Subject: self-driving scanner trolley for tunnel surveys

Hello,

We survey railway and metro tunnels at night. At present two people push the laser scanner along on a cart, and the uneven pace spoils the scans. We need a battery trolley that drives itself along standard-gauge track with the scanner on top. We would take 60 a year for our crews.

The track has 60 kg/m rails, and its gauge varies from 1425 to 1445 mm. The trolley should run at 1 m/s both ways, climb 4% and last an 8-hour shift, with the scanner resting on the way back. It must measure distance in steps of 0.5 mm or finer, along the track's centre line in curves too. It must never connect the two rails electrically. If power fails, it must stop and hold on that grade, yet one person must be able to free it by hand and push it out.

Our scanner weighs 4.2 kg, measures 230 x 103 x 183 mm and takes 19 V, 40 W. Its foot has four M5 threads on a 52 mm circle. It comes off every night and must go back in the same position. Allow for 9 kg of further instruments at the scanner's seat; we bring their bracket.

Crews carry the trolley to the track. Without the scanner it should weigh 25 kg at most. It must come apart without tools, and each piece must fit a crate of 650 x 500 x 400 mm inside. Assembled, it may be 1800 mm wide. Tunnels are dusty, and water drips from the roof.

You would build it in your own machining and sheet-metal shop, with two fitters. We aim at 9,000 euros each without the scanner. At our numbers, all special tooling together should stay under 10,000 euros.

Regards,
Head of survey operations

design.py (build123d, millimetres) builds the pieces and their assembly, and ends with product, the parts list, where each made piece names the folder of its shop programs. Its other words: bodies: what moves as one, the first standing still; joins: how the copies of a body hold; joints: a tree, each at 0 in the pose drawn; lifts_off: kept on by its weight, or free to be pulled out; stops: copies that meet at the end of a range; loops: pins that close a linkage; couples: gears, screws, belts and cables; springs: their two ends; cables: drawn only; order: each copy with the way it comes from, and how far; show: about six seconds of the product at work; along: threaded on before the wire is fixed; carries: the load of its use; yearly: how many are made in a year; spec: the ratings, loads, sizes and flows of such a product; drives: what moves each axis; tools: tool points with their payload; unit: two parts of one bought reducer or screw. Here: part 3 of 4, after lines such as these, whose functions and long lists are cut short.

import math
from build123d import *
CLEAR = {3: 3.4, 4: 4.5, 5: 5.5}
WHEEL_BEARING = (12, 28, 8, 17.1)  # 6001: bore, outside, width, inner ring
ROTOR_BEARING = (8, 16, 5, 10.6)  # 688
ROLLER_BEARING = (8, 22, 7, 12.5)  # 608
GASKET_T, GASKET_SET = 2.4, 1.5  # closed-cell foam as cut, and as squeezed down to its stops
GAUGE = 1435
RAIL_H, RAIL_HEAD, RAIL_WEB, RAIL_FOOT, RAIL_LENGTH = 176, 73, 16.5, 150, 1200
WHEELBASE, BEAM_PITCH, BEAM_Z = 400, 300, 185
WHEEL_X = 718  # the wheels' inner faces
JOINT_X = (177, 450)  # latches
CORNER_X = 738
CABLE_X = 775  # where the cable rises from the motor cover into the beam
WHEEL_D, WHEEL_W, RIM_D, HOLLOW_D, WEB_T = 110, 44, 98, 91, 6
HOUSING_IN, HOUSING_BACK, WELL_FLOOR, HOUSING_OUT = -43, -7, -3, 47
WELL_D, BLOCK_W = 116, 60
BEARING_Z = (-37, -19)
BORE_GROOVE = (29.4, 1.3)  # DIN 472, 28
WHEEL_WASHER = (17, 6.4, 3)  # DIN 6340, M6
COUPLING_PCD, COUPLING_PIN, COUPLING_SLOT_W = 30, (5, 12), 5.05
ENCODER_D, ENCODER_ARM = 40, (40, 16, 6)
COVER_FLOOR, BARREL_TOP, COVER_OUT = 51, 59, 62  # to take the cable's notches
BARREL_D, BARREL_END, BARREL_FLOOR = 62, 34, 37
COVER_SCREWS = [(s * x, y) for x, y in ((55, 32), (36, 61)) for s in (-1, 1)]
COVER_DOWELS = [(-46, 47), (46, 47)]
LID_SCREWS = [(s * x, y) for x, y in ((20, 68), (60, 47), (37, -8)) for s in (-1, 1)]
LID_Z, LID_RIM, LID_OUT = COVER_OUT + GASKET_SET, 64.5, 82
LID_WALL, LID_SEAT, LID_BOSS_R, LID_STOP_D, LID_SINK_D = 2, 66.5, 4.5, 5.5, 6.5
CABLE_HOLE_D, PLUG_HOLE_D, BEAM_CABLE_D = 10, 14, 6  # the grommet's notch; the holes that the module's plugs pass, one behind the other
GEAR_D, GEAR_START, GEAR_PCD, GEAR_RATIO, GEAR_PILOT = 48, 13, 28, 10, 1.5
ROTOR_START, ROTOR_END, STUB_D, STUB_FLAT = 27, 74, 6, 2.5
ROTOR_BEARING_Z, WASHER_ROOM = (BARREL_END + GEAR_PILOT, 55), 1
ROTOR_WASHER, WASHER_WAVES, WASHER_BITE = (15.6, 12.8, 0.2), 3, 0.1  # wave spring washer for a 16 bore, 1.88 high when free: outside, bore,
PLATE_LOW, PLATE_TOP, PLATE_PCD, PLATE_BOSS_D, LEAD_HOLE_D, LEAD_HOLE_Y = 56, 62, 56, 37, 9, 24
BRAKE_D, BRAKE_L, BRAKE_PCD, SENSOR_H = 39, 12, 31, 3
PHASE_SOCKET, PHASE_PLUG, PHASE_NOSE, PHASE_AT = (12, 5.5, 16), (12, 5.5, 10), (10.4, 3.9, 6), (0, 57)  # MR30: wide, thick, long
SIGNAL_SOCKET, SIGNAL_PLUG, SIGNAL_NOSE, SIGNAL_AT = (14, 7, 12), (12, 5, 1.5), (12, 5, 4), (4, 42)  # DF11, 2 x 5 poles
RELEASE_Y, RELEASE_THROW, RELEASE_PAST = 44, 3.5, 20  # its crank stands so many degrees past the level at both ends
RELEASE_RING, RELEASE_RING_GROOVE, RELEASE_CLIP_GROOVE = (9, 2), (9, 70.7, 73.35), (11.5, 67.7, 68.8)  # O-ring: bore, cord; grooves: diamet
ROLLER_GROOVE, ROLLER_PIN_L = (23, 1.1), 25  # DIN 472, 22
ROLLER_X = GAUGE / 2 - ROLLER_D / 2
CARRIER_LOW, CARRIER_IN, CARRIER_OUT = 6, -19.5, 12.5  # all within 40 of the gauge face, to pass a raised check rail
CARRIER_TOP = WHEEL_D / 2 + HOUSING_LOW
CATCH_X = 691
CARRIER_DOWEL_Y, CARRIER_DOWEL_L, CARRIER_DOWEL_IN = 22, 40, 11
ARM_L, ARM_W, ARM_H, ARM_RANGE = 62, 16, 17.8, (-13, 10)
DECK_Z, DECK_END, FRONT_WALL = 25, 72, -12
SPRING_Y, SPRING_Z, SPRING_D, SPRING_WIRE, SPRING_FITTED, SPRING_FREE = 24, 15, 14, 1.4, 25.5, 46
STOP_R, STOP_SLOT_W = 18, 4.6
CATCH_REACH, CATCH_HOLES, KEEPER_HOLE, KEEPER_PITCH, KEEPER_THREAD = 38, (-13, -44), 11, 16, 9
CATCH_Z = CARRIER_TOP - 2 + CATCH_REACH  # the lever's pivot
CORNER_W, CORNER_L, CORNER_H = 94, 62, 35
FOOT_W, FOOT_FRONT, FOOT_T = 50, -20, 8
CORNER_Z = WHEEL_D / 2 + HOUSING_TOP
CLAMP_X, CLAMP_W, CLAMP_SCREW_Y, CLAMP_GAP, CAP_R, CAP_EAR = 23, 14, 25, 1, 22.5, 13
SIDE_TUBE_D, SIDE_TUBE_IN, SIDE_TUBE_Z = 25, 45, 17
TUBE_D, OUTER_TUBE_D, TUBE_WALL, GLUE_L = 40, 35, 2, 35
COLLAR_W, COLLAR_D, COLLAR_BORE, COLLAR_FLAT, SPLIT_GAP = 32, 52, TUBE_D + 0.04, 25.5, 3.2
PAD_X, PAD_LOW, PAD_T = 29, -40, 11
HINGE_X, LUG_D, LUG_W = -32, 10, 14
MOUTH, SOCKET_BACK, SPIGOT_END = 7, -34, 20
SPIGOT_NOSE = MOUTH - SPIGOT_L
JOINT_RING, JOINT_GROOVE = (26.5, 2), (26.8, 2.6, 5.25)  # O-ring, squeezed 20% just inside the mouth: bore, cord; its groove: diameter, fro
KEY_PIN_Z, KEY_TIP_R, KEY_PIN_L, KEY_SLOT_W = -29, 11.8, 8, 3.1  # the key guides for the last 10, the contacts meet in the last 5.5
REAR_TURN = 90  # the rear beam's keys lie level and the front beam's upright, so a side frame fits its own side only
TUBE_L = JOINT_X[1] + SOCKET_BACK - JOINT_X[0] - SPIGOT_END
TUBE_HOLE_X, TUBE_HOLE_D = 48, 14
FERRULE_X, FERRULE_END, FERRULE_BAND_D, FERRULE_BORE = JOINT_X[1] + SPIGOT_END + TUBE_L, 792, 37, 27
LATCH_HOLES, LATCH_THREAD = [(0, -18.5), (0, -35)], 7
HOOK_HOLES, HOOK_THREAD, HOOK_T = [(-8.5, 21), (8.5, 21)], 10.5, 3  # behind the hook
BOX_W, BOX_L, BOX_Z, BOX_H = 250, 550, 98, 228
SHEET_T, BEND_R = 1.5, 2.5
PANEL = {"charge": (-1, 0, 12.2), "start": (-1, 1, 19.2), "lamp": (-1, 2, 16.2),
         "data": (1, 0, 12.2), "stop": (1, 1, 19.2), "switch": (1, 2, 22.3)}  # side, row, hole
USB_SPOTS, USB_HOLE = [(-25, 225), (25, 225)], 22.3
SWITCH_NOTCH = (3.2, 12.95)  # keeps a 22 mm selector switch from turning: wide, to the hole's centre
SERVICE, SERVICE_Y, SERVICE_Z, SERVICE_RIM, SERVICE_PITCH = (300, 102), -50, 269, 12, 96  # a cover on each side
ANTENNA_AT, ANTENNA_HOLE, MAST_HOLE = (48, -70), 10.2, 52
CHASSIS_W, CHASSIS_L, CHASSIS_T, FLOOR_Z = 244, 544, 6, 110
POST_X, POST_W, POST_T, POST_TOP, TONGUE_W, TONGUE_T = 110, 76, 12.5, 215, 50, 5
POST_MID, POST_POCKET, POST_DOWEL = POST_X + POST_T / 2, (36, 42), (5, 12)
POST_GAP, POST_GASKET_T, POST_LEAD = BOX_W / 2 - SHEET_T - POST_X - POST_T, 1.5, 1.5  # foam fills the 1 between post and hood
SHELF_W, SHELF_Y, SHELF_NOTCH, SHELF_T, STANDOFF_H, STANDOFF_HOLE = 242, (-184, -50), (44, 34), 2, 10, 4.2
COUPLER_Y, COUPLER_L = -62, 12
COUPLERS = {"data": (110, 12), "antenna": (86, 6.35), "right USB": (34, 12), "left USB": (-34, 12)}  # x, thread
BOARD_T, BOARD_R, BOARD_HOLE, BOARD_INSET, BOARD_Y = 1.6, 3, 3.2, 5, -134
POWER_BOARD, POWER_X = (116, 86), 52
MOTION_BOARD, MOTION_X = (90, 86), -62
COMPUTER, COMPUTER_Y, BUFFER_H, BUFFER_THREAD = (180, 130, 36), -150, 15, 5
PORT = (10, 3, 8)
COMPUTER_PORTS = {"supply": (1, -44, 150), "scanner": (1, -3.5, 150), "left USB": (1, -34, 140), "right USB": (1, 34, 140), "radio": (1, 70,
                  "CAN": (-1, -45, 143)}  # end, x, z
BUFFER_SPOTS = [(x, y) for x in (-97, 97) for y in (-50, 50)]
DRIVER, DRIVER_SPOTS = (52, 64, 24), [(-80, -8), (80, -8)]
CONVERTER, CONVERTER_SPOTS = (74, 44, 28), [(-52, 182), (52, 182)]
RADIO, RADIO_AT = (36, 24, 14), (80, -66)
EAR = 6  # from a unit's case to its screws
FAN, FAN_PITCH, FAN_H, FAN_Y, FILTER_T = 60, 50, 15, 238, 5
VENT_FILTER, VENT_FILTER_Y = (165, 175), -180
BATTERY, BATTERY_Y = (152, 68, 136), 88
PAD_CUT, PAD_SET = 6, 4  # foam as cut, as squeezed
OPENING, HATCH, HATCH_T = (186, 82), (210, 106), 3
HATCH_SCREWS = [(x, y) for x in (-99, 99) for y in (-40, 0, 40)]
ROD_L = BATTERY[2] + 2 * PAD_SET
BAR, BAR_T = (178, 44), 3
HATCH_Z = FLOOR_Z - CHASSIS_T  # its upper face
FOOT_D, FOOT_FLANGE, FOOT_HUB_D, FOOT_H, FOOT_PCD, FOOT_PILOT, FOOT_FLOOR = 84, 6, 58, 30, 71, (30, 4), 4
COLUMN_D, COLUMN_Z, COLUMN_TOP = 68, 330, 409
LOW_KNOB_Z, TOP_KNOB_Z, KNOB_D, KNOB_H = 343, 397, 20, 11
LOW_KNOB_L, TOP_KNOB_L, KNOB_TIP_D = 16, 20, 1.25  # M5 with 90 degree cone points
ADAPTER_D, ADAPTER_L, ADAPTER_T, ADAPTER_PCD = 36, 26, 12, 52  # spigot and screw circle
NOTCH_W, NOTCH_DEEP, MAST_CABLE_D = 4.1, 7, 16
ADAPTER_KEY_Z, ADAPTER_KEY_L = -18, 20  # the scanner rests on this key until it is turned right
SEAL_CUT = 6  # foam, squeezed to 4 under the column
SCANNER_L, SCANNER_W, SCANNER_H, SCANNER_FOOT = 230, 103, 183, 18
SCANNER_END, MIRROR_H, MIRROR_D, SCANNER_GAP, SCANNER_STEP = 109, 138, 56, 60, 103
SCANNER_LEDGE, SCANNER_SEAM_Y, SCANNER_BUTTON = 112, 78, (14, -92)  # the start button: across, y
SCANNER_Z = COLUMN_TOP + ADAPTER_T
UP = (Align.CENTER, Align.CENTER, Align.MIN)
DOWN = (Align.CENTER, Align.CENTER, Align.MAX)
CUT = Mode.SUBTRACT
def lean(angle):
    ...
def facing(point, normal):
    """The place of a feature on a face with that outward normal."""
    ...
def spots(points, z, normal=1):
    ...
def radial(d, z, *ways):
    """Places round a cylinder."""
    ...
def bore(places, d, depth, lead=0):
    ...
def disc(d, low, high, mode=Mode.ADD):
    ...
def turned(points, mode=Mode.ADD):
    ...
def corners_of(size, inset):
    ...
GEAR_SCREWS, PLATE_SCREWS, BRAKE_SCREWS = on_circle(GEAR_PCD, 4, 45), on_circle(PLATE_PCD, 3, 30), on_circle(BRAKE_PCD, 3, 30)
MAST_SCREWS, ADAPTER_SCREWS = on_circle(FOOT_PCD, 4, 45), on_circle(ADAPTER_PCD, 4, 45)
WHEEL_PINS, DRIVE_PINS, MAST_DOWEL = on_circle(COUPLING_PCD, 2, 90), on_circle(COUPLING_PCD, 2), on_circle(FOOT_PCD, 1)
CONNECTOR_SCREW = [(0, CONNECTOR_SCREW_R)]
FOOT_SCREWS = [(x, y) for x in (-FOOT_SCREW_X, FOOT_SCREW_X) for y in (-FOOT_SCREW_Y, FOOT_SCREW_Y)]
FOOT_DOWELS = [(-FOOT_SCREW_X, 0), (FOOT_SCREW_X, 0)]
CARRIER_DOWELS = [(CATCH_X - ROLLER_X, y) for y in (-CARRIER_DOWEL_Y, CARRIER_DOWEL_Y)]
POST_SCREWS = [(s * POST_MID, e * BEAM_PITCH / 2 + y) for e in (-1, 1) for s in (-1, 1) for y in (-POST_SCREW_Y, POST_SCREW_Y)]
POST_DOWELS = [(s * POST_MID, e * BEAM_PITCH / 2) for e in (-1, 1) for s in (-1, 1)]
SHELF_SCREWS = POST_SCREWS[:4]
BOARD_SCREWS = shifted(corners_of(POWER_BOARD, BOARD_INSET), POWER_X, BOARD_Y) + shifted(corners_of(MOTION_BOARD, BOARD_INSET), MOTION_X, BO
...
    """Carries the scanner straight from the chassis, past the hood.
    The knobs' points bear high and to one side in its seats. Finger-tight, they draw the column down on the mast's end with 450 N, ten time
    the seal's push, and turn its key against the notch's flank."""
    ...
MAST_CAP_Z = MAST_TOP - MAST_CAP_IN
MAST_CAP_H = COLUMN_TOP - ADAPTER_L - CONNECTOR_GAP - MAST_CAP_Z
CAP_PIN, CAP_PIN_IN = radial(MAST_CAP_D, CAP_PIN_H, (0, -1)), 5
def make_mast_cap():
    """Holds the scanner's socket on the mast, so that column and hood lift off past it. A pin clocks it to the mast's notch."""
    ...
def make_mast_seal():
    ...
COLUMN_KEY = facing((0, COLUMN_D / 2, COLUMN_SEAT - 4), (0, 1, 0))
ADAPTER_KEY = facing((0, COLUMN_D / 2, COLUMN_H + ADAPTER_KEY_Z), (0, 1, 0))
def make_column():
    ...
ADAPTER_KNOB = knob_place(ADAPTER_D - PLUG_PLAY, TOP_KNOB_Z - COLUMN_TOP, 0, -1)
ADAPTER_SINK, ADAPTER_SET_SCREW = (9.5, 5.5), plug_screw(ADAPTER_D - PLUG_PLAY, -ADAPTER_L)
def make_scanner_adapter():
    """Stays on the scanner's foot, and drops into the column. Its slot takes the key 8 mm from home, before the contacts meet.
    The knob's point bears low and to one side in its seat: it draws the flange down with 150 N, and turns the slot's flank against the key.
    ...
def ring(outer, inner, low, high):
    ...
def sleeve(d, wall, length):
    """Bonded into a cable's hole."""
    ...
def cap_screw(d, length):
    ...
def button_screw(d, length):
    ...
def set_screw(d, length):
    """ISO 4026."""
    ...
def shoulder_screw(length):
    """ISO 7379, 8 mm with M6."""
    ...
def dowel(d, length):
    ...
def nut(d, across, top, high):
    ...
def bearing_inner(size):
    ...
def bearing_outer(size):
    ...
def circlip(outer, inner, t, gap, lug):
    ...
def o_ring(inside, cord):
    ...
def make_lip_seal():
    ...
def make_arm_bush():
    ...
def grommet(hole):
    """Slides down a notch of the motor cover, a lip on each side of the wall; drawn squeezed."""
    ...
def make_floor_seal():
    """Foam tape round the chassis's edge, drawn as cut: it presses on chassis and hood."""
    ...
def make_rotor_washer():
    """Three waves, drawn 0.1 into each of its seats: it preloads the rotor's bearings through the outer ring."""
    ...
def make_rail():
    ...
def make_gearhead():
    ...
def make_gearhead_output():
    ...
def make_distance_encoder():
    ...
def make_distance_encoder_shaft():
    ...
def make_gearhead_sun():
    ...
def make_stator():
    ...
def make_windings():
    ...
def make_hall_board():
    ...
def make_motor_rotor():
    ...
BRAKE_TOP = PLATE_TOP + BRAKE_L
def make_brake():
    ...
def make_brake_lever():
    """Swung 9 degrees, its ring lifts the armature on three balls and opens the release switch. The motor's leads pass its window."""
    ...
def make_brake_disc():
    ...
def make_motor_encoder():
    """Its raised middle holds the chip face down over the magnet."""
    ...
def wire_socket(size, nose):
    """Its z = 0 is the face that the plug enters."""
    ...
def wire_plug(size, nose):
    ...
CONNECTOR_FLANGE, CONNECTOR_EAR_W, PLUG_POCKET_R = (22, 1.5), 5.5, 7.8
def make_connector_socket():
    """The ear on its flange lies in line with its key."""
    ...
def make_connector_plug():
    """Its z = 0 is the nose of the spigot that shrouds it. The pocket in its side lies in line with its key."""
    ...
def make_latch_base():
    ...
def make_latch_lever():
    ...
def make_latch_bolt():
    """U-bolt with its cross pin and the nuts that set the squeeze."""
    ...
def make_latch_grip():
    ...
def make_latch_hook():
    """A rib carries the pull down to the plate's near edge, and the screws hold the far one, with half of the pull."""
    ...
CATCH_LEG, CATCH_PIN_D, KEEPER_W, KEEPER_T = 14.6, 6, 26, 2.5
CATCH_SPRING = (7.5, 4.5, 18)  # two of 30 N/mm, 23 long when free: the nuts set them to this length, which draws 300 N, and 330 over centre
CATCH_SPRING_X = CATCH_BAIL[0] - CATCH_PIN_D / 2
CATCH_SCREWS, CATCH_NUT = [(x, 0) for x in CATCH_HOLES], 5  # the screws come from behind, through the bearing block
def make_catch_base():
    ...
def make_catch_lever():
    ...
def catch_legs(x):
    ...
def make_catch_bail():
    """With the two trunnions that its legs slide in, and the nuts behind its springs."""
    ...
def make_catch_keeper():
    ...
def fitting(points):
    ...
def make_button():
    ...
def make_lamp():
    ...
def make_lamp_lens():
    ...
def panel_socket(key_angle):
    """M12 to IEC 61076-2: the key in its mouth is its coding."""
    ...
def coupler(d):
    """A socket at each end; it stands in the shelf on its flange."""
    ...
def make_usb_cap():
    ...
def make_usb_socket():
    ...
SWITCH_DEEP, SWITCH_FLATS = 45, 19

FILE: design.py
def switch_tail(play=0):
    """The barrel's end, whose flats key the contact carrier."""
    with BuildSketch() as tail:
        Circle(10.5 + play)
        Rectangle(SWITCH_FLATS + 2 * play, 30, mode=Mode.INTERSECT)
    return tail.sketch


def make_main_switch():
    with BuildPart() as switch:
        turned([(0, -12), (22, -12), (22, 0), (36, 0), (36, 6, 1.5), (29, 6), (27, 12, 1.5), (0, 12)])
        extrude(switch_tail().moved(Pos(Z=-12)), 4, dir=(0, 0, -1))
        Box(SWITCH_NOTCH[0] - 0.2, SWITCH_NOTCH[1] - 0.25, SHEET_T - 0.2, align=(Align.CENTER, Align.MIN, Align.MAX))
        with BuildSketch(Plane.XY.offset(11)):
            SlotOverall(26, 8, rotation=90)
        extrude(amount=11)
        fillet(switch.edges().group_by(Axis.Z)[-1], 2)
        with Locations((0, 2, 22)):  # the pointer
            Box(1.5, 13, 1.2, align=(Align.CENTER, Align.MIN, Align.CENTER), mode=CUT)
    return switch.part


def make_switch_contacts():
    """Three contact blocks on the carrier that latches on the switch's barrel, as it is sold."""
    with BuildPart() as contacts:
        with Locations((0, 0, -12)):
            Box(30, 34, 8, align=DOWN)
        extrude(switch_tail(0.03).moved(Pos(Z=-12)), 4, dir=(0, 0, -1), mode=CUT)
        with Locations((0, 0, -SWITCH_DEEP)):
            with GridLocations(10, 0, 3, 1):
                Box(9.8, 40, SWITCH_DEEP - 20, align=UP)
            with GridLocations(10, 30, 3, 2):
                Cylinder(3.3, 2, align=UP, mode=CUT)
    return contacts.part


def make_antenna():
    return fitting([(0, -12), (10, -12), (10, 0), (18, 0), (18, 5), (15, 9), (8, 11), (0, 11)])


def knob(length):
    with BuildPart() as part:
        turned([(0, -length), (5, -length, (5 - KNOB_TIP_D) / 2), (5, 0), (10, 0), (10, 2), (KNOB_D, 2, 2), (KNOB_D, KNOB_H, 3), (0, KNOB_H)])
        with PolarLocations(KNOB_D / 2 + 0.6, 12):
            Cylinder(1.2, KNOB_H, align=UP, mode=CUT)
    return part.part


def eared_unit(size):
    """A finned case on a base plate with two ears."""
    wide, long, high = size
    with BuildPart() as unit:
        add(plate((wide + 4 * EAR - 2, long), 2, 3, [(s * (wide / 2 + EAR), 0) for s in (-1, 1)], CLEAR[4]))
        Box(wide, long, high, align=UP)
        with Locations((0, 0, high)):
            with GridLocations(6, 0, int(wide / 6) - 1, 1):
                Box(3, long - 20, 3, align=DOWN, mode=CUT)
    return unit.part


def make_computer():
    wide, long, high = COMPUTER
    with BuildPart() as computer:
        add(plate((wide + 28, long), 2, 3, BUFFER_SPOTS, CLEAR[4]))
        Box(*COMPUTER, align=UP)
        with Locations((0, 0, high)):
            with GridLocations(10, 0, 17, 1):
                Box(6, long, 8, align=DOWN, mode=CUT)
        with Locations(*[(x, end * (long + PORT[1]) / 2, z - FLOOR_Z - BUFFER_H) for end, x, z in COMPUTER_PORTS.values()]):
            Box(*PORT)
    return computer.part


def make_buffer():
    """Tapped on top, so that the computer slides out under the front beam."""
    floor = BUFFER_H - BUFFER_THREAD
    return fitting([(0, -10), (4, -10, 0.4), (4, 0), (15, 0), (15, 1.5), (13.5, BUFFER_H / 2), (15, BUFFER_H - 1.5), (15, BUFFER_H), (4, BUFFER_H), (4, floor), (0, floor)])


def make_fan():
    with BuildPart() as fan:
        add(plate((FAN, FAN), FAN_H, 4, corners_of((FAN_PITCH, FAN_PITCH), 0), 4.3))
        disc(FAN - 3, 0, FAN_H, CUT)
        disc(29, 0, FAN_H - 1)
        with PolarLocations(21, 3):
            Box(17, 3, 2.4, align=UP)
        with Locations((0, 0, 8.5)):
            with PolarLocations(20, 7):
                Box(14, 13, 1, rotation=(35, 0, 0))
    return fan.part


def make_battery():
    with BuildPart() as battery:
        Box(*BATTERY, align=UP)
        fillet(battery.edges(), 4)
    return battery.part


# ---- Scanner: z = 0 is the underside of its foot

def make_scanner_foot():
    with BuildPart() as foot:
        turned([(0, 0), (COLUMN_D + 2, 0, 1), (COLUMN_D + 2, SCANNER_FOOT - 0.5), (40, SCANNER_FOOT - 0.5), (40, 30), (0, 30)])
        bore(spots(ADAPTER_SCREWS, 0, -1), 5, 11)
    return foot.part

def make_scanner_body():
    """Two towers on a bridge. The mirror turns between them, and the bridge is bevelled for a field of 300 degrees."""
    half, bridge = SCANNER_W / 2, MIRROR_H - 46
    side = [(half - 12, -SCANNER_END), (half - 5, -SCANNER_END + 8), (half, -55), (half, 55), (half - 5, SCANNER_END - 8), (half - 12, SCANNER_END)]
    with BuildPart() as body:
        with BuildSketch(Plane.XY.offset(SCANNER_FOOT)) as plan:
            Polygon(*side, *[(-x, y) for x, y in reversed(side)], align=None)
            fillet(plan.vertices().filter_by(lambda v: abs(v.Y) < 60), 200)
            fillet(plan.vertices().filter_by(lambda v: abs(v.Y) == SCANNER_END - 8), 10)
        extrude(amount=SCANNER_H - SCANNER_FOOT)
        chamfer(body.edges().group_by(Axis.Z)[-1] + body.edges().group_by(Axis.Z)[0], 3)
        with BuildSketch(Plane.XY.offset(SCANNER_STEP)):  # the towers' bevelled corners
            for sx in (-1, 1):
                for sy in (-1, 1):
                    Polygon((sx * 27, sy * SCANNER_END), (sx * half, sy * (SCANNER_END - 20)), (sx * half, sy * SCANNER_END), align=None)
        extrude(amount=SCANNER_H, mode=CUT)
        with BuildSketch(Plane.XZ):
            Polygon((-60, MIRROR_H - 60 / lean(30)), (-46 * lean(30), bridge), (46 * lean(30), bridge), (60, MIRROR_H - 60 / lean(30)), (60, SCANNER_H), (-60, SCANNER_H), align=None)
        extrude(amount=SCANNER_GAP / 2, both=True, mode=CUT)
        with Locations(*[(s * half, y, z) for s in (-1, 1) for y in (-52, 52) for z in range(40, 80, 8)]):  # cooling slots
            Box(4, 30, 3, mode=CUT)
        with Locations(*[(s * half, e * SCANNER_SEAM_Y, 0) for s in (-1, 1) for e in (-1, 1)]):  # seams of the side shells
            Box(8, 1, SCANNER_H, align=UP, mode=CUT)
        bore(spots([(0, SCANNER_BUTTON[1])], SCANNER_H), SCANNER_BUTTON[0] + 0.1, 2)
        disc(40.1, SCANNER_FOOT, 30.2, CUT)
        bore([facing((0, SCANNER_GAP / 2, MIRROR_H), (0, -1, 0))], 20.1, 20)
    return body.part


def scanner_cover(end, screen=False):
    """The end cover: wide below, narrow and ridged on the tower. The ridge ends in a ledge, and the lower edge is bevelled."""
    thick = SCANNER_L / 2 - SCANNER_END
    with BuildPart() as cover:
        for half, low, high, ridge in ((39.5, SCANNER_FOOT + 1, SCANNER_STEP, 4.5), (27, SCANNER_STEP, SCANNER_LEDGE, 4.5), (27, SCANNER_LEDGE, SCANNER_H - 1, thick)):
            with BuildSketch(Plane.XY.offset(low)):
                Polygon(*[(x, end * (SCANNER_END + y)) for x, y in ((-half, 0), (half, 0), (half - 1, 2.5), (0, ridge), (1 - half, 2.5))], align=None)
            extrude(amount=high - low, dir=(0, 0, 1))
        with Locations((0, end * (SCANNER_END + thick), SCANNER_FOOT + 1)):
            Box(SCANNER_W, thick + 1, thick + 1, rotation=(45, 0, 0), mode=CUT)
        if screen:
            add(make_scanner_screen(), mode=CUT)
            with Locations((0, SCANNER_L / 2 - 3, SCANNER_STEP)):
                Box(48, 3, 90, align=(Align.CENTER, Align.MIN, Align.CENTER), mode=CUT)
    return cover.part


def make_scanner_screen():
    with BuildPart() as screen:
        with Locations((0, SCANNER_L / 2 - 4, SCANNER_STEP)):
            Box(48, 2, 90)
    return screen.part


def make_scanner_button():
    d, y = SCANNER_BUTTON
    return Pos(0, y, SCANNER_H) * fitting([(0, -2), (d, -2), (d, 1.5, 1), (0, 1.5)])


def make_scanner_window():
    with BuildPart() as window:
        with Locations(facing((0, -SCANNER_GAP / 2, MIRROR_H), (0, 1, 0))):
            Cylinder(MIRROR_D / 2 - 4, 1, align=UP)
    return window.part


def make_scanner_mirror():
    """A drum cut at 45 degrees; its z is the axis."""
    with BuildPart() as mirror_drum:
        turned([(0, -MIRROR_D / 2), (MIRROR_D, -MIRROR_D / 2), (MIRROR_D, SCANNER_GAP / 2 - 0.2), (20, SCANNER_GAP / 2 - 0.2), (20, SCANNER_GAP / 2 + 19.8), (0, SCANNER_GAP / 2 + 19.8)])
        split(bisect_by=Plane((0, 0, 0), z_dir=(0, 1, 1)))
    return mirror_drum.part


# ======================================================================== places

TOP = Pos(Z=RAIL_H)
CORNERS = [(-1, -1), (1, -1), (-1, 1), (1, 1)]  # side, end: the front pair drives, the right pair is sprung
DRIVEN, IDLE, FIXED, SPRUNG = (0, 1), (2, 3), (0, 2), (1, 3)
SPLITS = [(side, end, x) for x in JOINT_X for side, end in CORNERS]


def outward(side, x, y, z):
    """z points away from the middle, y up."""
    return TOP * Plane((side * x, y, z), x_dir=(0, side, 0), z_dir=(side, 0, 0)).location


AXLES = [outward(s, WHEEL_X, e * WHEELBASE / 2, WHEEL_D / 2) for s, e in CORNERS]
MOTORS, ENCODERS = AXLES[:2], AXLES[2:]
BEAM_SIDES = [-s * e for s, e in CORNERS]  # along a module's x
PHASE_PLUGS, MODULE_PLUGS = ([axle * Plane((m * x, y, COVER_FLOOR + size[1] / 2), x_dir=(0, 1, 0), z_dir=(m, 0, 0)).location for axle, m in zip(axles, BEAM_SIDES)]
                             for axles, size, (x, y) in ((MOTORS, PHASE_SOCKET, PHASE_AT), (AXLES, SIGNAL_SOCKET, SIGNAL_AT)))
RELEASES = [axle * Pos(Y=RELEASE_Y) * Rot(Z=-RELEASE_PAST) for axle in MOTORS]
GUIDES = [TOP * Pos(s * ROLLER_X, e * WHEELBASE / 2) * Rot(Z=90 - 90 * s) for s, e in CORNERS]
ARMS = [GUIDES[i] for i in SPRUNG]
CATCHES = [TOP * Plane((s * CATCH_X, e * WHEELBASE / 2 - BLOCK_W / 2, CATCH_Z), x_dir=(0, 0, -1), z_dir=(0, -1, 0)).location for s, e in CORNERS]
BLOCKS = [TOP * Pos(s * CORNER_X, e * WHEELBASE / 2, CORNER_Z) * Rot(Z=90 + 90 * e) for s, e in CORNERS]
CLAMPS = [outward(s, CORNER_X + x - CLAMP_W / 2, e * BEAM_PITCH / 2, BEAM_Z) for s, e in CORNERS for x in (-CLAMP_X, CLAMP_X)]
CENTRES = [outward(-1, 0, -BEAM_PITCH / 2, BEAM_Z) * Rot(Z=90), outward(1, 0, BEAM_PITCH / 2, BEAM_Z)]
POSTS = [outward(s, POST_X, e * BEAM_PITCH / 2, BEAM_Z) for s, e in CORNERS]
JOINTS = [outward(s, x, e * BEAM_PITCH / 2, BEAM_Z) * Rot(Z=REAR_TURN * (e > 0)) for s, e, x in SPLITS]
COLLARS = [TOP * Plane((s * x, e * BEAM_PITCH / 2, BEAM_Z), x_dir=(0, -1, 0), z_dir=(-1, 0, 0)).location for s, e, x in SPLITS]
LATCHES = [TOP * Plane((s * x, e * BEAM_PITCH / 2 - PAD_X, BEAM_Z), x_dir=(1, 0, 0), z_dir=(0, -1, 0)).location for s, e, x in SPLITS]
HOOD, FLOOR = TOP * Pos(Z=BOX_Z), TOP * Pos(Z=FLOOR_Z)
FITTINGS = {name: HOOD * PANEL_FACE.location * Pos(*panel_spot(name)) for name in PANEL}
USB_PLACES = [HOOD * REAR_FACE.location * Pos(x, y) for x, y in USB_SPOTS]
SERVICES = [outward(s, BOX_W / 2, SERVICE_Y, SERVICE_Z) for s in (-1, 1)]
ANTENNA = HOOD * Pos(*ANTENNA_AT, BOX_H)
TRAY = TOP * Pos(0, BATTERY_Y, HATCH_Z)
BOARD_Z = POST_TOP + STANDOFF_H
MAST_SOCKET = TOP * Pos(Z=MAST_CAP_Z + MAST_CAP_H)
COLUMN_AT, ADAPTER_AT, SCANNER_AT = TOP * Pos(Z=COLUMN_Z), TOP * Pos(Z=COLUMN_TOP), TOP * Pos(Z=SCANNER_Z)
CONNECTOR_SOCKETS = [joint * Pos(Z=SOCKET_FLOOR) for joint in JOINTS] + [MAST_SOCKET]
CONNECTOR_PLUGS = [joint * Pos(Z=SPIGOT_NOSE) for joint in JOINTS] + [ADAPTER_AT * Pos(Z=-ADAPTER_L)]
COUPLER_AT = {name: TOP * Pos(x, COUPLER_Y, POST_TOP + SHELF_T) for name, (x, _) in COUPLERS.items()}
USB_COUPLERS = [COUPLER_AT["right USB"], COUPLER_AT["left USB"]]
SIDE_TUBE_L = BEAM_PITCH - CORNER_L + 2 * SIDE_TUBE_IN - 2  # it doesn't bottom: the bonding jig sets the pitch


def place(part, frames, within=(Location(),)):
    return [frame * at * part for frame in frames for at in within]


def heights(*zs):
    return [Pos(Z=z) for z in zs]


if __name__ == "__main__":
    m3x8, m4x8, m4x10 = button_screw(3, 8), button_screw(4, 8), button_screw(4, 10)
    m5x16, coupling_pin, coupler_nut = cap_screw(5, 16), dowel(*COUPLING_PIN), nut(12, 14, -SHELF_T, 2)
    light_ring, nut_19, nut_22 = ring(18, 14.5, 0.5, 2), nut(19, 22, -SHEET_T, 3), nut(22, 26, -SHEET_T, 4)
    assembly = Compound(children=[
        *place(make_rail(), [Pos(X=s * (GAUGE + RAIL_HEAD) / 2) for s in (-1, 1)]),  # Rail

        *place(make_wheel_housing(), AXLES),  # Wheel housing
        *place(make_wheel_shaft(), AXLES),  # Wheel shaft
        *place(bearing_inner(WHEEL_BEARING), AXLES, heights(*BEARING_Z)),  # Wheel bearing inner
        *place(bearing_outer(WHEEL_BEARING), AXLES, heights(*BEARING_Z)),  # Wheel bearing outer
        *place(circlip(BORE_GROOVE[0], 24.2, 1.2, 5.4, 10.9), AXLES, heights(BEARING_Z[0] - 1.25)),  # Bore circlip
        *place(ring(WHEEL_BEARING[1], 0, 0, 4), AXLES, heights(HOUSING_IN + 0.5)),  # Sealing cap
        *place(make_lip_seal(), AXLES, heights(WELL_FLOOR - 0.5)),  # Lip seal
        *place(make_wheel_spacer(), AXLES),  # Wheel spacer
        *place(make_wheel_hub(), AXLES),  # Wheel hub
        *place(make_tyre(), AXLES),  # Tyre
        *place(coupling_pin, AXLES, spots(WHEEL_PINS, 0)),  # Wheel pin
        *place(ring(*WHEEL_WASHER[:2], 0, WHEEL_WASHER[2]), AXLES, heights(WEB_T)),  # Wheel washer
        *place(button_screw(6, 12), AXLES, heights(WEB_T + WHEEL_WASHER[2])),  # Wheel screw
        *place(make_coupling_ring(), AXLES),  # Coupling ring
        *place(coupling_pin, AXLES, spots(DRIVE_PINS, ENCODER_ARM_TOP - COUPLING_PIN[1])),  # Drive pin
        *place(dowel(4, 14), AXLES, spots(COVER_DOWELS, HOUSING_OUT - 9)),  # Cover dowel
        *place(make_motor_cover(), AXLES),  # Motor cover
        *place(cap_screw(4, 12), AXLES, spots(COVER_SCREWS, COVER_FLOOR)),  # Cover screw
        *place(m3x8, AXLES, spots(GEAR_SCREWS, BARREL_FLOOR)),  # Gearhead screw
        *place(wire_socket(SIGNAL_SOCKET, SIGNAL_NOSE), MODULE_PLUGS),  # Module socket
        *place(wire_plug(SIGNAL_PLUG, SIGNAL_NOSE), MODULE_PLUGS),  # Module plug
        *place(wire_socket(PHASE_SOCKET, PHASE_NOSE), PHASE_PLUGS),  # Phase socket
        *place(wire_plug(PHASE_PLUG, PHASE_NOSE), PHASE_PLUGS),  # Phase plug
        *place(grommet(BEAM_CABLE_D), [axle * COVER_NOTCHES[s != e] for axle, (s, e) in zip(AXLES, CORNERS)]),  # Cable grommet
        *place(grommet(0), [axle * COVER_NOTCHES[s == e] for axle, (s, e) in zip(AXLES, CORNERS)]),  # Blind grommet
        *place(make_lid_gasket(), AXLES, heights((COVER_OUT + LID_Z - GASKET_T) / 2)),  # Lid gasket
        *place(make_cover_lid(), ENCODERS),  # Cover lid
        *place(make_drive_lid(), MOTORS),  # Drive lid
        *place(make_release_knob(), RELEASES),  # Release knob
        *place(o_ring(*RELEASE_RING), RELEASES, heights(sum(RELEASE_RING_GROOVE[1:]) / 2)),  # Release O-ring
        *place(circlip(14.6, RELEASE_CLIP_GROOVE[0], 1, 1, 7.4), RELEASES, heights(RELEASE_CLIP_GROOVE[1] + 0.05)),  # Release circlip
        *place(button_screw(3, 10), AXLES, spots(LID_SCREWS, LID_SEAT)),  # Lid screw

        *place(make_gearhead(), MOTORS),  # Gearhead
        *place(make_gearhead_output(), MOTORS),  # Gearhead output
        *place(make_gearhead_sun(), MOTORS),  # Gearhead sun
        *place(make_stator(), MOTORS),  # Stator
        *place(make_windings(), MOTORS),  # Windings
        *place(make_hall_board(), MOTORS),  # Hall board
        *place(make_motor_rotor(), MOTORS),  # Motor rotor
        *place(make_rotor_shaft(), MOTORS),  # Rotor shaft
        *place(bearing_inner(ROTOR_BEARING), MOTORS, heights(*ROTOR_BEARING_Z)),  # Rotor bearing inner
        *place(bearing_outer(ROTOR_BEARING), MOTORS, heights(*ROTOR_BEARING_Z)),  # Rotor bearing outer
        *place(make_magnet_sleeve(), MOTORS),  # Magnet sleeve
        *place(fitting([(0, ROTOR_END), (STUB_D, ROTOR_END, 0.2), (STUB_D, MAGNET_TOP, 0.2), (0, MAGNET_TOP)]), MOTORS),  # Encoder magnet
        *place(make_rotor_washer(), MOTORS, heights(ROTOR_BEARING_Z[1] + ROTOR_BEARING[2] - WASHER_BITE)),  # Rotor washer
        *place(make_end_plate(), MOTORS),  # End plate
        *place(m3x8, MOTORS, spots(PLATE_SCREWS, PLATE_TOP)),  # End plate screw
        *place(sleeve(LEAD_HOLE_D, 0.5, PLATE_TOP - BARREL_TOP), MOTORS, spots([(0, LEAD_HOLE_Y)], PLATE_TOP)),  # Lead sleeve
        *place(make_brake(), MOTORS),  # Brake
        *place(make_brake_disc(), MOTORS),  # Brake disc
        *place(make_brake_lever(), MOTORS, [Rot(Z=-math.degrees(math.atan2(CRANK_PIN.X, CRANK_PIN.Y)))]),  # Brake lever
        *place(make_motor_encoder(), MOTORS),  # Motor encoder
        *place(button_screw(3, 20), MOTORS, spots(BRAKE_SCREWS, BRAKE_TOP + SENSOR_H)),  # Brake screw
        *place(make_distance_encoder(), ENCODERS),  # Distance encoder
        *place(make_distance_encoder_shaft(), ENCODERS),  # Distance encoder shaft
        *place(make_encoder_arm(), ENCODERS),  # Encoder arm
        *place(set_screw(3, 5), ENCODERS, [ENCODER_ARM_SCREW[0] * Pos(Z=STUB_FLAT + 5 - ENCODER_ARM[1] / 2)]),  # Arm set screw

        *place(make_fixed_carrier(), [GUIDES[i] for i in FIXED]),  # Fixed carrier
        *place(make_sprung_carrier(), ARMS),  # Sprung carrier
        *place(dowel(6, CARRIER_DOWEL_L), GUIDES, spots(CARRIER_DOWELS, CARRIER_TOP - CARRIER_DOWEL_IN)),  # Carrier dowel
        *place(make_roller_arm(), ARMS),  # Roller arm
        *place(make_arm_bush(), ARMS, spots([(0, ARM_L)], CARRIER_LOW, -1) + spots([(0, ARM_L)], CARRIER_LOW + ARM_H)),  # Arm bush
        *place(shoulder_screw(20), ARMS, spots([(0, ARM_L)], DECK_Z, -1)),  # Arm pivot
        *place(dowel(4, 12), ARMS, spots([(0, ARM_L - STOP_R)], CARRIER_LOW + ARM_H - 8)),  # Stop dowel
        *place(make_roller_spring(), ARMS, [facing((SPRING_FLOOR, SPRING_Y, SPRING_Z), (1, 0, 0))]),  # Roller spring
        *place(make_guide_roller(), GUIDES),  # Guide roller
        *place(bearing_inner(ROLLER_BEARING), GUIDES, heights(BEARING_LOW)),  # Roller bearing inner
        *place(bearing_outer(ROLLER_BEARING), GUIDES, heights(BEARING_LOW)),  # Roller bearing outer
        *place(circlip(ROLLER_GROOVE[0], 18, 1, 5.1, 7.5), GUIDES, heights(SPACER_Z + 0.05)),  # Roller circlip
        *place(make_roller_spacer(), GUIDES, heights(SPACER_Z)),  # Roller spacer
        *place(shoulder_screw(ROLLER_PIN_L), GUIDES, spots([(0, 0)], BEARING_LOW + ROLLER_PIN_L, -1)),  # Roller pin
        *place(make_catch_base(), CATCHES),  # Catch base
        *place(make_catch_lever(), CATCHES),  # Catch lever
        *place(make_catch_bail(), CATCHES),  # Catch bail
        *place(ring(*CATCH_SPRING[:2], 0, CATCH_SPRING[2]), CATCHES, catch_legs(CATCH_SPRING_X)),  # Catch spring
        *place(make_catch_keeper(), CATCHES, [Pos(X=CATCH_REACH)]),  # Catch keeper
        *place(cap_screw(4, 65), CATCHES, spots(CATCH_SCREWS, -BLOCK_W, -1)),  # Catch screw
        *place(m4x10, CATCHES, spots([(CATCH_REACH + KEEPER_HOLE, s * KEEPER_PITCH / 2) for s in (-1, 1)], KEEPER_T)),  # Keeper screw

        *place(make_corner_block(), BLOCKS),  # Corner block
        *place(dowel(5, 16), BLOCKS, spots(FOOT_DOWELS, -9)),  # Corner dowel
        *place(m5x16, BLOCKS, spots(FOOT_SCREWS, FOOT_T)),  # Corner screw
        *place(ring(SIDE_TUBE_D, SIDE_TUBE_D - 2 * TUBE_WALL, 0, SIDE_TUBE_L), [TOP * facing((s * CORNER_X, -SIDE_TUBE_L / 2, CORNER_Z + SIDE_TUBE_Z), (0, 1, 0)) for s in (-1, 1)]),  # Side tube
        *place(sleeve(PLUG_HOLE_D, 3, 16), [TOP * Pos(s * CABLE_X, e * BEAM_PITCH / 2, BEAM_Z - FERRULE_BORE / 2) for s, e in CORNERS]),  # Corner sleeve
        *place(make_saddle(), CLAMPS),  # Saddle
        *place(make_clamp_cap(), CLAMPS),  # Clamp cap
        *place(cap_screw(5, 45), CLAMPS, clamp_holes(CAP_EAR)),  # Clamp screw
        *place(make_end_ferrule(), [outward(s, FERRULE_X, e * BEAM_PITCH / 2, BEAM_Z) for s, e in CORNERS]),  # End ferrule
        *place(ring(OUTER_TUBE_D, OUTER_TUBE_D - 2 * TUBE_WALL, 0, TUBE_L), JOINTS[4:], heights(SPIGOT_END)),  # Outer tube
        *place(ring(TUBE_D, TUBE_D - 2 * TUBE_WALL, 0, TUBE_L), JOINTS[:4], heights(SPIGOT_END)),  # Middle tube
        *place(make_middle_spigot(), JOINTS[:4]),  # Middle spigot
        *place(make_outer_spigot(), JOINTS[4:]),  # Outer spigot
        *place(o_ring(*JOINT_RING), JOINTS, heights(sum(JOINT_GROOVE[1:]) / 2)),  # Joint O-ring
        *place(make_socket(), JOINTS),  # Socket
        *place(dowel(3, KEY_PIN_L), JOINTS, radial(2 * KEY_TIP_R, KEY_PIN_Z, (0, -1))),  # Key dowel
        *place(set_screw(4, 4), [joint * SOCKET_SCREWS[e < 0] * Pos(Z=-0.3) for joint, (_, e, _) in zip(JOINTS, SPLITS)]),  # Socket plug
        *place(make_connector_socket(), CONNECTOR_SOCKETS),  # Connector socket
        *place(m3x8, CONNECTOR_SOCKETS, spots(CONNECTOR_SCREW, CONNECTOR_FLANGE[1])),  # Connector screw
        *place(make_connector_plug(), CONNECTOR_PLUGS),  # Connector plug
        *place(set_screw(3, 6), CONNECTOR_PLUGS, plug_screw(2 * (PLUG_POCKET_R + 6), 0)),  # Plug set screw
        *place(make_collar(), COLLARS),  # Collar
        *place(m4x10, COLLARS, [COLLAR_SCREW]),  # Collar screw
        *place(make_jaw(), COLLARS),  # Jaw
        *place(dowel(4, COLLAR_W), COLLARS, spots([(HINGE_X, 0)], -COLLAR_W / 2)),  # Jaw pin
        *place(make_latch_base(), LATCHES),  # Latch base
        *place(make_latch_lever(), LATCHES),  # Latch lever
        *place(make_latch_bolt(), LATCHES),  # Latch bolt
        *place(make_latch_grip(), LATCHES),  # Latch grip
        *place(make_latch_hook(), LATCHES),  # Latch hook
        *place(cap_screw(3, 8), LATCHES, spots(LATCH_HOLES, 2)),  # Latch screw
        *place(button_screw(4, 12), LATCHES, spots(HOOK_HOLES, HOOK_T)),  # Hook screw

        *place(make_centre_tube(), CENTRES),  # Centre tube
        *place(sleeve(TUBE_HOLE_D, 1.5, 5), CENTRES, [hole * Pos(Z=1) for hole in CENTRE_TUBE_HOLES]),  # Tube sleeve
        *place(make_beam_post(), POSTS),  # Beam post
        *place(dowel(3, 14), POSTS, [POST_PIN * Pos(Z=-14)]),  # Post pin
        FLOOR * Pos(Z=-CHASSIS_T) * make_chassis(),  # Chassis-1
        FLOOR * make_floor_seal(),  # Floor seal-1
        FLOOR * Pos(*MAST_DOWEL[0], -CHASSIS_T) * dowel(4, 12),  # Foot dowel-1
        *place(dowel(*POST_DOWEL), [FLOOR], spots(POST_DOWELS, -CHASSIS_T)),  # Post dowel
        *place(m5x16, [FLOOR], spots(POST_SCREWS, -CHASSIS_T, -1)),  # Post screw
        FLOOR * make_mast_foot(),  # Mast foot-1
        *place(cap_screw(5, 12), [FLOOR], spots(MAST_SCREWS, FOOT_FLANGE)),  # Mast screw
        TOP * Pos(Z=MAST_Z) * make_mast(),  # Mast-1
        TOP * Pos(Z=MAST_CAP_Z) * make_mast_cap(),  # Mast cap-1
        FLOOR * FOOT_PIN[0] * Pos(Z=-8) * dowel(4, 8),  # Foot pin-1
        TOP * Pos(Z=MAST_CAP_Z) * CAP_PIN[0] * Pos(Z=-CAP_PIN_IN) * dowel(3, 8),  # Cap pin-1
        TOP * Pos(Z=MAST_Z) * MAST_CABLE_HOLE * Pos(Z=1) * sleeve(MAST_CABLE_D, 1.5, 7),  # Mast sleeve-1
        *place(make_buffer(), [FLOOR * Pos(Y=COMPUTER_Y)], spots(BUFFER_SPOTS, 0)),  # Buffer
        FLOOR * Pos(0, COMPUTER_Y, BUFFER_H) * make_computer(),  # Computer-1
        *place(button_screw(4, 6), [FLOOR * Pos(Y=COMPUTER_Y)], spots(BUFFER_SPOTS, BUFFER_H + 2)),  # Computer screw
        *place(nut(4, 7, 2, 2), [FLOOR * Pos(Y=COMPUTER_Y)], spots(BUFFER_SPOTS, -CHASSIS_T, -1)),  # Buffer nut
        *place(eared_unit(DRIVER), [FLOOR * Pos(x, y) for x, y in DRIVER_SPOTS]),  # Motor driver
        FLOOR * Pos(*CONVERTER_SPOTS[0]) * eared_unit(CONVERTER),  # Computer converter-1
        FLOOR * Pos(*CONVERTER_SPOTS[1]) * eared_unit(CONVERTER),  # Scanner converter-1
        FLOOR * Pos(*RADIO_AT) * eared_unit(RADIO),  # Radio-1
        *place(m4x8, [FLOOR], spots(UNIT_SCREWS, 2)),  # Unit screw
        FLOOR * Pos(Y=FAN_Y) * make_fan(),  # Fan-1
        *place(button_screw(4, 20), [FLOOR], spots(FAN_SCREWS, FAN_H)),  # Fan screw
        FLOOR * Pos(0, FAN_Y, -CHASSIS_T - FILTER_T) * plate((FAN, FAN), FILTER_T, 4),  # Fan filter-1
        FLOOR * Pos(0, VENT_FILTER_Y, -CHASSIS_T - FILTER_T) * plate(VENT_FILTER, FILTER_T, 4),  # Vent filter-1
        TOP * Pos(Z=POST_TOP) * make_shelf(),  # Shelf-1

        *place(cap_screw(5, 12), [TOP], spots(SHELF_SCREWS, POST_TOP + SHELF_T)),  # Shelf screw
        *place(ring(STANDOFF_HOLE, 3, 0, STANDOFF_H), [TOP], spots(BOARD_SCREWS, POST_TOP)),  # Standoff
        COUPLER_AT["data"] * coupler(COUPLERS["data"][1]),  # Data coupler-1
        *place(coupler(COUPLERS["left USB"][1]), USB_COUPLERS),  # USB coupler
        *place(coupler_nut, [COUPLER_AT["data"], *USB_COUPLERS]),  # Coupler nut
        COUPLER_AT["antenna"] * coupler(COUPLERS["antenna"][1]),  # Antenna coupler-1
        COUPLER_AT["antenna"] * nut(COUPLERS["antenna"][1], 8, -SHELF_T, 2),  # Antenna coupler nut-1
        TOP * Pos(POWER_X, BOARD_Y, BOARD_Z) * make_power_board(),  # Power board-1
        TOP * Pos(MOTION_X, BOARD_Y, BOARD_Z) * make_motion_board(),  # Motion board-1
        *place(m3x8, [TOP], spots(BOARD_SCREWS, BOARD_Z + BOARD_T)),  # Board screw
        TRAY * Pos(Z=-HATCH_T) * make_hatch(),  # Hatch-1
        *place(m4x8, [TRAY], spots(HATCH_SCREWS, -HATCH_T, -1)),  # Hatch screw
        TRAY * make_battery_tray(),  # Battery tray-1
        *place(make_tie_rod(), [TRAY], spots(ROD_SPOTS, SHEET_T)),  # Tie rod
        *place(make_battery_pad(), [TRAY], heights(SHEET_T, SHEET_T + ROD_L - PAD_CUT)),  # Battery pad
        TRAY * Pos(Z=SHEET_T + PAD_SET) * make_battery(),  # Battery-1
        TRAY * Pos(Z=SHEET_T + ROD_L) * make_battery_bar(),  # Battery bar-1
        *place(m4x10, [TRAY], spots(ROD_SPOTS, -HATCH_T, -1) + spots(ROD_SPOTS, SHEET_T + ROD_L + BAR_T)),  # Rod screw

        HOOD * make_hood(),  # Hood-1
        *place(make_hood_side(), [HOOD * Plane.YZ.offset(x).location for x in (-BOX_W / 2, BOX_W / 2 - SHEET_T)]),  # Hood side
        *place(make_post_gasket(), POSTS, heights(POST_T + POST_GAP - POST_GASKET_T)),  # Post gasket
        *place(m4x10, POSTS, spots(POST_HOOD_HOLES, POST_T + POST_GAP + SHEET_T)),  # Hood screw
        *place(ring(STANDOFF_HOLE, 3, 0, SHEET_T + GASKET_SET), SERVICES, spots(SERVICE_SCREWS, -SHEET_T)),  # Service standoff
        *place(make_service_gasket(), SERVICES, heights((GASKET_SET - GASKET_T) / 2)),  # Service gasket
        *place(make_service_cover(), SERVICES, heights(GASKET_SET)),  # Service cover
        *place(button_screw(3, 5), SERVICES, spots(SERVICE_SCREWS, GASKET_SET + SHEET_T)),  # Service screw
        FITTINGS["lamp"] * make_lamp(),  # Power lamp-1
        FITTINGS["lamp"] * make_lamp_lens(),  # Lamp lens-1
        FITTINGS["lamp"] * nut(16, 19, -SHEET_T, 2.5),  # Lamp nut-1
        FITTINGS["start"] * make_button(),  # Start button-1
        FITTINGS["start"] * light_ring,  # Start light-1
        FITTINGS["start"] * nut_19,  # Start nut-1
        FITTINGS["stop"] * make_button(),  # Stop button-1
        FITTINGS["stop"] * light_ring,  # Stop light-1
        FITTINGS["stop"] * nut_19,  # Stop nut-1
        FITTINGS["switch"] * make_main_switch(),  # Main switch-1
        FITTINGS["switch"] * nut_22,  # Switch nut-1
        FITTINGS["switch"] * make_switch_contacts(),  # Switch contacts-1
        FITTINGS["charge"] * panel_socket(90),  # Charge socket-1
        FITTINGS["data"] * panel_socket(45),  # Data socket-1
        *place(nut(12, 14, -SHEET_T, 2), [FITTINGS["charge"], FITTINGS["data"]]),  # Panel socket nut
        *place(make_usb_socket(), USB_PLACES),  # USB socket
        *place(nut_22, USB_PLACES),  # USB nut
        *place(make_usb_cap(), USB_PLACES),  # USB cap
        ANTENNA * make_antenna(),  # Antenna-1
        ANTENNA * nut(10, 13, -SHEET_T, 3),  # Antenna nut-1

        TOP * Pos(Z=(BOX_Z + BOX_H + COLUMN_Z - SEAL_CUT) / 2) * make_mast_seal(),  # Mast seal-1
        COLUMN_AT * make_column(),  # Column-1
        COLUMN_AT * COLUMN_KEY * Pos(Z=-12) * dowel(4, 12),  # Column key-1
        *place(knob(LOW_KNOB_L), [TOP * Pos(Z=MAST_Z) * at * Pos(Z=LOW_KNOB_L - KNOB_TIP_IN) for at in MAST_KNOBS]),  # Column knob
        ADAPTER_AT * ADAPTER_KNOB * Pos(Z=TOP_KNOB_L - KNOB_TIP_IN) * knob(TOP_KNOB_L),  # Scanner knob-1
        COLUMN_AT * ADAPTER_KEY * Pos(Z=-ADAPTER_KEY_L) * dowel(4, ADAPTER_KEY_L),  # Adapter dowel-1
        ADAPTER_AT * make_scanner_adapter(),  # Scanner adapter-1
        *place(m5x16, [ADAPTER_AT], spots(ADAPTER_SCREWS, ADAPTER_SINK[1], -1)),  # Adapter screw
        SCANNER_AT * make_scanner_foot(),  # Scanner foot-1
        SCANNER_AT * make_scanner_body(),  # Scanner body-1
        SCANNER_AT * scanner_cover(-1),  # Scanner front cover-1
        SCANNER_AT * scanner_cover(1, screen=True),  # Scanner rear cover-1
        SCANNER_AT * make_scanner_screen(),  # Scanner screen-1
        SCANNER_AT * make_scanner_window(),  # Scanner window-1
        SCANNER_AT * make_scanner_button(),  # Scanner button-1
        SCANNER_AT * Plane((0, 0, MIRROR_H), x_dir=(0, 0, 1), z_dir=(0, 1, 0)).location * make_scanner_mirror(),  # Scanner mirror-1
    ])


# ======================================================================== product

def made(name, material, finish, **more):
    return {name: {"folder": name.lower().replace(" ", "_"), "material": material, "finish": finish, **more}}


def bought(name, what, finish, grams=None, material=None, **more):
    return {name: {"bought": what, "finish": finish, **({"grams": grams} if grams else {}), **({"material": material} if material else {}), **more}}


def thread(male, d, pitch, top, low, x=0, y=0):
    return {"male": male, "d": d, "pitch": pitch, "from": [x, y, top], "to": [x, y, low]}


def panel_unit(name, nut_name, what, finish, grams, material, d, pitch, length, nut_high):
    return {**bought(name, what, finish, grams, material, threads=[thread(True, d, pitch, 0, -length)]),
            **bought(nut_name, f"panel nut M{d} x {pitch}", "nickel", round(d * nut_high / 18, 1), "nickel brass", threads=[thread(False, d, pitch, -SHEET_T, -SHEET_T - nut_high)])}


BAR_ALLOY, SHEET_ALLOY, SHAFT_STEEL = "aluminium 6061-T6", "aluminium 5052-H32", "stainless steel 303"
BLACK, ANODISED, WHITE, BRIGHT, STAINLESS = "black paint", "black anodised", "white paint", "aluminium", "stainless steel"
MOTOR = "frameless torque motor 50 x 8, bore 26, 0.25 N m, Hall sensors, 24 V winding"
GEARHEAD = f"flat planetary gearbox 48 x 21, {GEAR_RATIO}:1, 4 N m, output flange with two 5 H7 holes on 30"
BRAKE = "spring-applied brake 0.25 N m, 12 V 5 W, bore 6, 39 x 12, with rotary hand release and release switch"
ODOMETER = "incremental encoder 40 mm, 6 mm shaft with flat, 2000 pulses, 5 V, IP65"
CONNECTOR = "keyed blind-mate connector 18 mm, insert floating 0.3, crimp contacts, 3 x 10 A and 11 signal poles, IP67 mated"
PHASE_LEAD = "keyed in-line connector MR30, 3 poles, 15 A"
SIGNAL_LEAD = "keyed in-line crimp connector DF11, 2 x 5 poles, 2 mm pitch, 2 A"
USB = "USB 2.0 panel socket 22 mm, IP67, with gasket"
LATCH = "toggle latch with U-bolt 110 x 30, stainless, 1600 N"
CATCH = "toggle latch 100 x 37, adjustable sprung bail, base tapped M4, zinc steel, 1000 N"
SCANNER = "phase-shift laser scanner 230 x 103 x 183 with pan motor and mirror motor, 19 V 40 W"
START, STOP = "vandal-proof push button 19 mm, momentary, ring light 12 V", "vandal-proof push button 19 mm, latching, two break contacts 3 A, ring light 12 V"
SWITCH = "panel selector switch 22 mm, 2 positions, maintained, black knob 36, three NO blocks of 10 A in parallel"
LAMP = "panel indicator lamp 16 mm, LED, 12 V DC, green"
SHOULDER_THREAD = [thread(True, 6, 1, -2.6, -11)]
GEAR_THREADS = [thread(False, 3, 0.5, BARREL_END, BARREL_END - 6.5, x, y) for x, y in GEAR_SCREWS]

PIECES = {}
for _name in ("Wheel housing", "Motor cover", "Fixed carrier", "Sprung carrier", "Roller arm", "Corner block", "Saddle", "Clamp cap", "End ferrule",
              "Middle spigot", "Outer spigot", "Socket", "Collar", "Jaw", "Centre tube", "Beam post", "Wheel hub", "Release knob"):
    PIECES |= made(_name, BAR_ALLOY, ANODISED)
for _name in ("End plate", "Encoder arm", "Magnet sleeve", "Chassis", "Mast foot", "Mast", "Mast cap", "Column", "Scanner adapter", "Tie rod"):
    PIECES |= made(_name, BAR_ALLOY, BRIGHT)
for _name in ("Shelf", "Hatch", "Battery tray", "Battery bar"):
    PIECES |= made(_name, SHEET_ALLOY, BRIGHT)
for _name in ("Wheel shaft", "Wheel spacer", "Rotor shaft", "Roller spacer"):
    PIECES |= made(_name, SHAFT_STEEL, STAINLESS)
for _name, _size in {"Cover screw": "ISO4762 M4x12", "Corner screw": "ISO4762 M5x16", "Post screw": "ISO4762 M5x16", "Adapter screw": "ISO4762 M5x16",
                     "Mast screw": "ISO4762 M5x12", "Shelf screw": "ISO4762 M5x12", "Clamp screw": "ISO4762 M5x45", "Latch screw": "ISO4762 M3x8", "Hook screw": "ISO7380 M4x12",
                     "Gearhead screw": "ISO7380 M3x8", "Lid screw": "ISO7380 M3x10", "End plate screw": "ISO7380 M3x8", "Brake screw": "ISO7380 M3x20", "Board screw": "ISO7380 M3x8",
                     "Catch screw": "ISO4762 M4x65", "Keeper screw": "ISO7380 M4x10", "Unit screw": "ISO7380 M4x8", "Computer screw": "ISO7380 M4x6", "Buffer nut": "ISO4035 M4", "Fan screw": "ISO7380 M4x20",
                     "Hatch screw": "ISO7380 M4x8", "Collar screw": "ISO7380 M4x10", "Rod screw": "ISO7380 M4x10", "Hood screw": "ISO7380 M4x10", "Standoff": "STANDOFF M3x10",
                     "Service standoff": "STANDOFF M3x3", "Service screw": "ISO7380 M3x5", "Connector screw": "ISO7380 M3x8",
                     "Plug set screw": "ISO4026 M3x6", "Arm set screw": "ISO4026 M3x5", "Socket plug": "ISO4026 M4x4", "Wheel pin": "ISO2338 5x12", "Drive pin": "ISO2338 5x12",
                     "Post pin": "ISO2338 3x14", "Post dowel": "ISO2338 5x12", "Foot dowel": "ISO2338 4x12", "Foot pin": "ISO2338 4x8", "Cap pin": "ISO2338 3x8",
                     "Cover dowel": "ISO2338 4x14", "Adapter dowel": "ISO2338 4x20", "Stop dowel": "ISO2338 4x12", "Column key": "ISO2338 4x12", "Corner dowel": "ISO2338 5x16",
                     "Carrier dowel": "ISO2338 6x40", "Key dowel": "ISO2338 3x8", "Jaw pin": "ISO2338 4x32",
                     "Wheel bearing inner": "BEARING 6001", "Wheel bearing outer": "BEARING 6001", "Rotor bearing inner": "BEARING 688", "Rotor bearing outer": "BEARING 688",
                     "Roller bearing inner": "BEARING 608", "Roller bearing outer": "BEARING 608"}.items():
    PIECES |= bought(_name, _size, STAINLESS)
PIECES |= {
    **made("Hood", SHEET_ALLOY, WHITE), **made("Hood side", SHEET_ALLOY, WHITE), **made("Service cover", SHEET_ALLOY, WHITE),
    **made("Cover lid", "PA12", BLACK), **made("Drive lid", "PA12", BLACK),
    **made("Tyre", "TPU", "black rubber"), **made("Guide roller", "acetal (POM)", "black plastic"), **made("Coupling ring", "acetal (POM)", "black plastic"),
    **made("Roller spring", "spring steel", "zinc steel"),
    **made("Lid gasket", "foam", "black rubber"), **made("Service gasket", "foam", "light grey plastic"), **made("Post gasket", "foam", "black rubber"),
    **made("Battery pad", "foam", "dark grey plastic"), **made("Mast seal", "foam", "light grey plastic"),
    **made("Power board", "FR4", "green plastic"), **made("Motion board", "FR4", "green plastic"),
    **bought("Rail", "rail 60 kg/m, 1200 long", "#55504a paint", 72000, "steel", prop=True),
    **bought("Side tube", f"carbon fibre tube 25 x 21 x {SIDE_TUBE_L}", BLACK, 73, "carbon fibre"),
    **bought("Middle tube", f"carbon fibre tube 40 x 36 x {TUBE_L:g}", BLACK, 82, "carbon fibre"),
    **bought("Outer tube", f"carbon fibre tube 35 x 31 x {TUBE_L:g}", BLACK, 71, "carbon fibre"),
    **bought("Bore circlip", "bore circlip DIN 472 28 x 1.2, groove 29.4 x 1.3", "blackened steel", 1.8, "spring steel", flexible=True),
    **bought("Wheel screw", "button head screw M6 x 12, ISO 7380, 10.9, with locking patch", "steel", 4, "alloy steel 10.9", threads=[thread(True, 6, 1, 0, -12)]),
    **bought("Wheel washer", "thick washer DIN 6340, 6.4 x 17 x 3, stainless", STAINLESS, 4.6, "stainless steel 304"),
    **bought("Sealing cap", "end cover seal 28 x 4, nbr", "black rubber", 5, "rubber"),
    **bought("Lip seal", "radial lip seal for a 16 shaft in a 24 bore, 7 wide, nbr", "black rubber", 3.6, "rubber"),
    **bought("Encoder magnet", "encoder magnet 6 x 2.5, neodymium, magnetised across its diameter", "nickel", 0.53, "neodymium magnet"),
    **bought("Roller circlip", "bore circlip DIN 472 22 x 1, groove 23 x 1.1", "blackened steel", 1, "spring steel", flexible=True),
    **bought("Release circlip", "shaft circlip DIN 471 12 x 1, groove 11.5 x 1.1", STAINLESS, 0.5, "stainless spring steel 301", flexible=True),
    **bought("Joint O-ring", "ORING 26.5x2", "black rubber", material="rubber NBR"), **bought("Release O-ring", "ORING 9x2", "black rubber", material="rubber NBR"),
    **bought("Rotor washer", "wave spring washer for bearing 625, 15.6 x 12.8 x 0.2, 20 N", "blackened steel", 0.1, "spring steel", flexible=True),
    **bought("Cable grommet", "slit slide-in grommet 10 x 10 for a 3 mm wall, seals and grips a 6 mm cable, epdm", "black rubber", material="rubber"),
    **bought("Blind grommet", "blind slide-in grommet 10 x 10 for a 3 mm wall, epdm", "black rubber", material="rubber"),
    **bought("Fan filter", "open-cell filter mat 60 x 60 x 5, self-adhesive rim", "dark grey plastic", 1, "foam"),
    **bought("Vent filter", "foam filter mat 165 x 175 x 5, self-adhesive rim", "dark grey plastic", 6, "foam"),
    **bought("Floor seal", "self-adhesive foam tape 6 x 2.4 with a slip skin, 1.6 m", "black rubber", 4, "foam"),
    **bought("Lead sleeve", "silicone cable bush 9 x 8 x 3", "black rubber", material="silicone"), **bought("Corner sleeve", "slit rubber cable bush 14 x 8 x 16", "black rubber", material="rubber"),
    **bought("Tube sleeve", "rubber cable bush 14 x 11 x 5", "black rubber", material="rubber"), **bought("Mast sleeve", "rubber cable bush 16 x 13 x 7", "black rubber", material="rubber"),
    **bought("Module socket", SIGNAL_LEAD, "black plastic", 1.2, "pa6"), **bought("Module plug", SIGNAL_LEAD, "black plastic", 0.6, "pa6"),
    **bought("Phase socket", PHASE_LEAD, "yellow plastic", 1.6, "pa6"), **bought("Phase plug", PHASE_LEAD, "yellow plastic", 1.5, "pa6"),
    **bought("Gearhead", GEARHEAD, "steel", 130, "steel", threads=GEAR_THREADS), **bought("Gearhead output", GEARHEAD, "steel", 75, "steel"), **bought("Gearhead sun", GEARHEAD, "steel", 5, "steel"),
    **bought("Stator", MOTOR, "steel", 39.6, "laminated silicon steel"), **bought("Windings", MOTOR, "copper", 43, "copper, potted"),
    **bought("Hall board", MOTOR, "green plastic", 1.9, "glass-epoxy board"), **bought("Motor rotor", MOTOR, "nickel", 32.5, "steel ring with neodymium magnets"),
    **bought("Brake", BRAKE, "zinc steel", 78, "mild steel S235"), **bought("Brake disc", BRAKE, "dark grey plastic", 7, "steel hub with linings"),
    **bought("Brake lever", BRAKE, "zinc steel", 7, "mild steel S235"),
    **bought("Motor encoder", "on-axis magnetic encoder module 38 mm, 12 bit, 5 V", "green plastic", 5, "glass-epoxy board"),
    **bought("Distance encoder", ODOMETER, BRIGHT, 50, "aluminium", threads=GEAR_THREADS), **bought("Distance encoder shaft", ODOMETER, "steel", 4, "steel"),
    **bought("Arm bush", "flanged plain bush 8 x 10 x 7.5, flange 15, plastic", "dark grey plastic", 0.45, "filled pa6 with solid lubricant"),
    **bought("Arm pivot", "shoulder screw 8 x 20, M6, ISO 7379, 12.9, with locking patch", "steel", 15, "alloy steel 12.9", threads=SHOULDER_THREAD),
    **bought("Roller pin", "shoulder screw 8 x 25, M6, ISO 7379, 12.9, with locking patch", "steel", 17, "alloy steel 12.9", threads=SHOULDER_THREAD),
    **bought("Catch base", CATCH, "zinc steel", 18, "zinc steel", threads=[thread(False, 4, 0.7, 0, CATCH_NUT, x, y) for x, y in CATCH_SCREWS]),
    **bought("Catch lever", CATCH, "zinc steel", 22, "zinc steel"), **bought("Catch bail", CATCH, "zinc steel", 25, "zinc steel"), **bought("Catch spring", CATCH, "zinc steel", 2.6, "spring steel"),
    **bought("Catch keeper", "catch plate for toggle latch 100, 26 wide, 2.5 thick, stainless", STAINLESS, 13, "stainless steel 304"),
    **bought("Latch base", LATCH, STAINLESS, 17, "stainless steel 304"), **bought("Latch lever", LATCH, STAINLESS, 18, "stainless steel 304"),
    **bought("Latch bolt", LATCH, STAINLESS, 24, "stainless steel 304"), **bought("Latch grip", LATCH, "#d81e32 plastic", 4, "pvc"),
    **bought("Latch hook", "ribbed catch plate for toggle latch with U-bolt, 26 wide, 3 thick, stainless, 1600 N", STAINLESS, 20, "stainless steel 304"),
    **bought("Connector socket", CONNECTOR, "black plastic", 7, "pbt"), **bought("Connector plug", CONNECTOR, "black plastic", 8, "pbt"),
    **bought("Buffer", "rubber buffer mount 15 x 15 M4, one stud 10 mm and one tapped end", "black rubber", 7, "steel and rubber",
             threads=[thread(True, 4, 0.7, 0, -10), thread(False, 4, 0.7, BUFFER_H, BUFFER_H - BUFFER_THREAD)]),
    **bought("Computer", "fanless industrial computer 12 V 30 W, 32 GB, 1 TB, CAN, Ethernet", "dark grey paint", 950, "aluminium"),
    **bought("Motor driver", "brushless servo driver 10 to 30 V, 10 A peak, CAN", "blue paint", 110, "aluminium"),
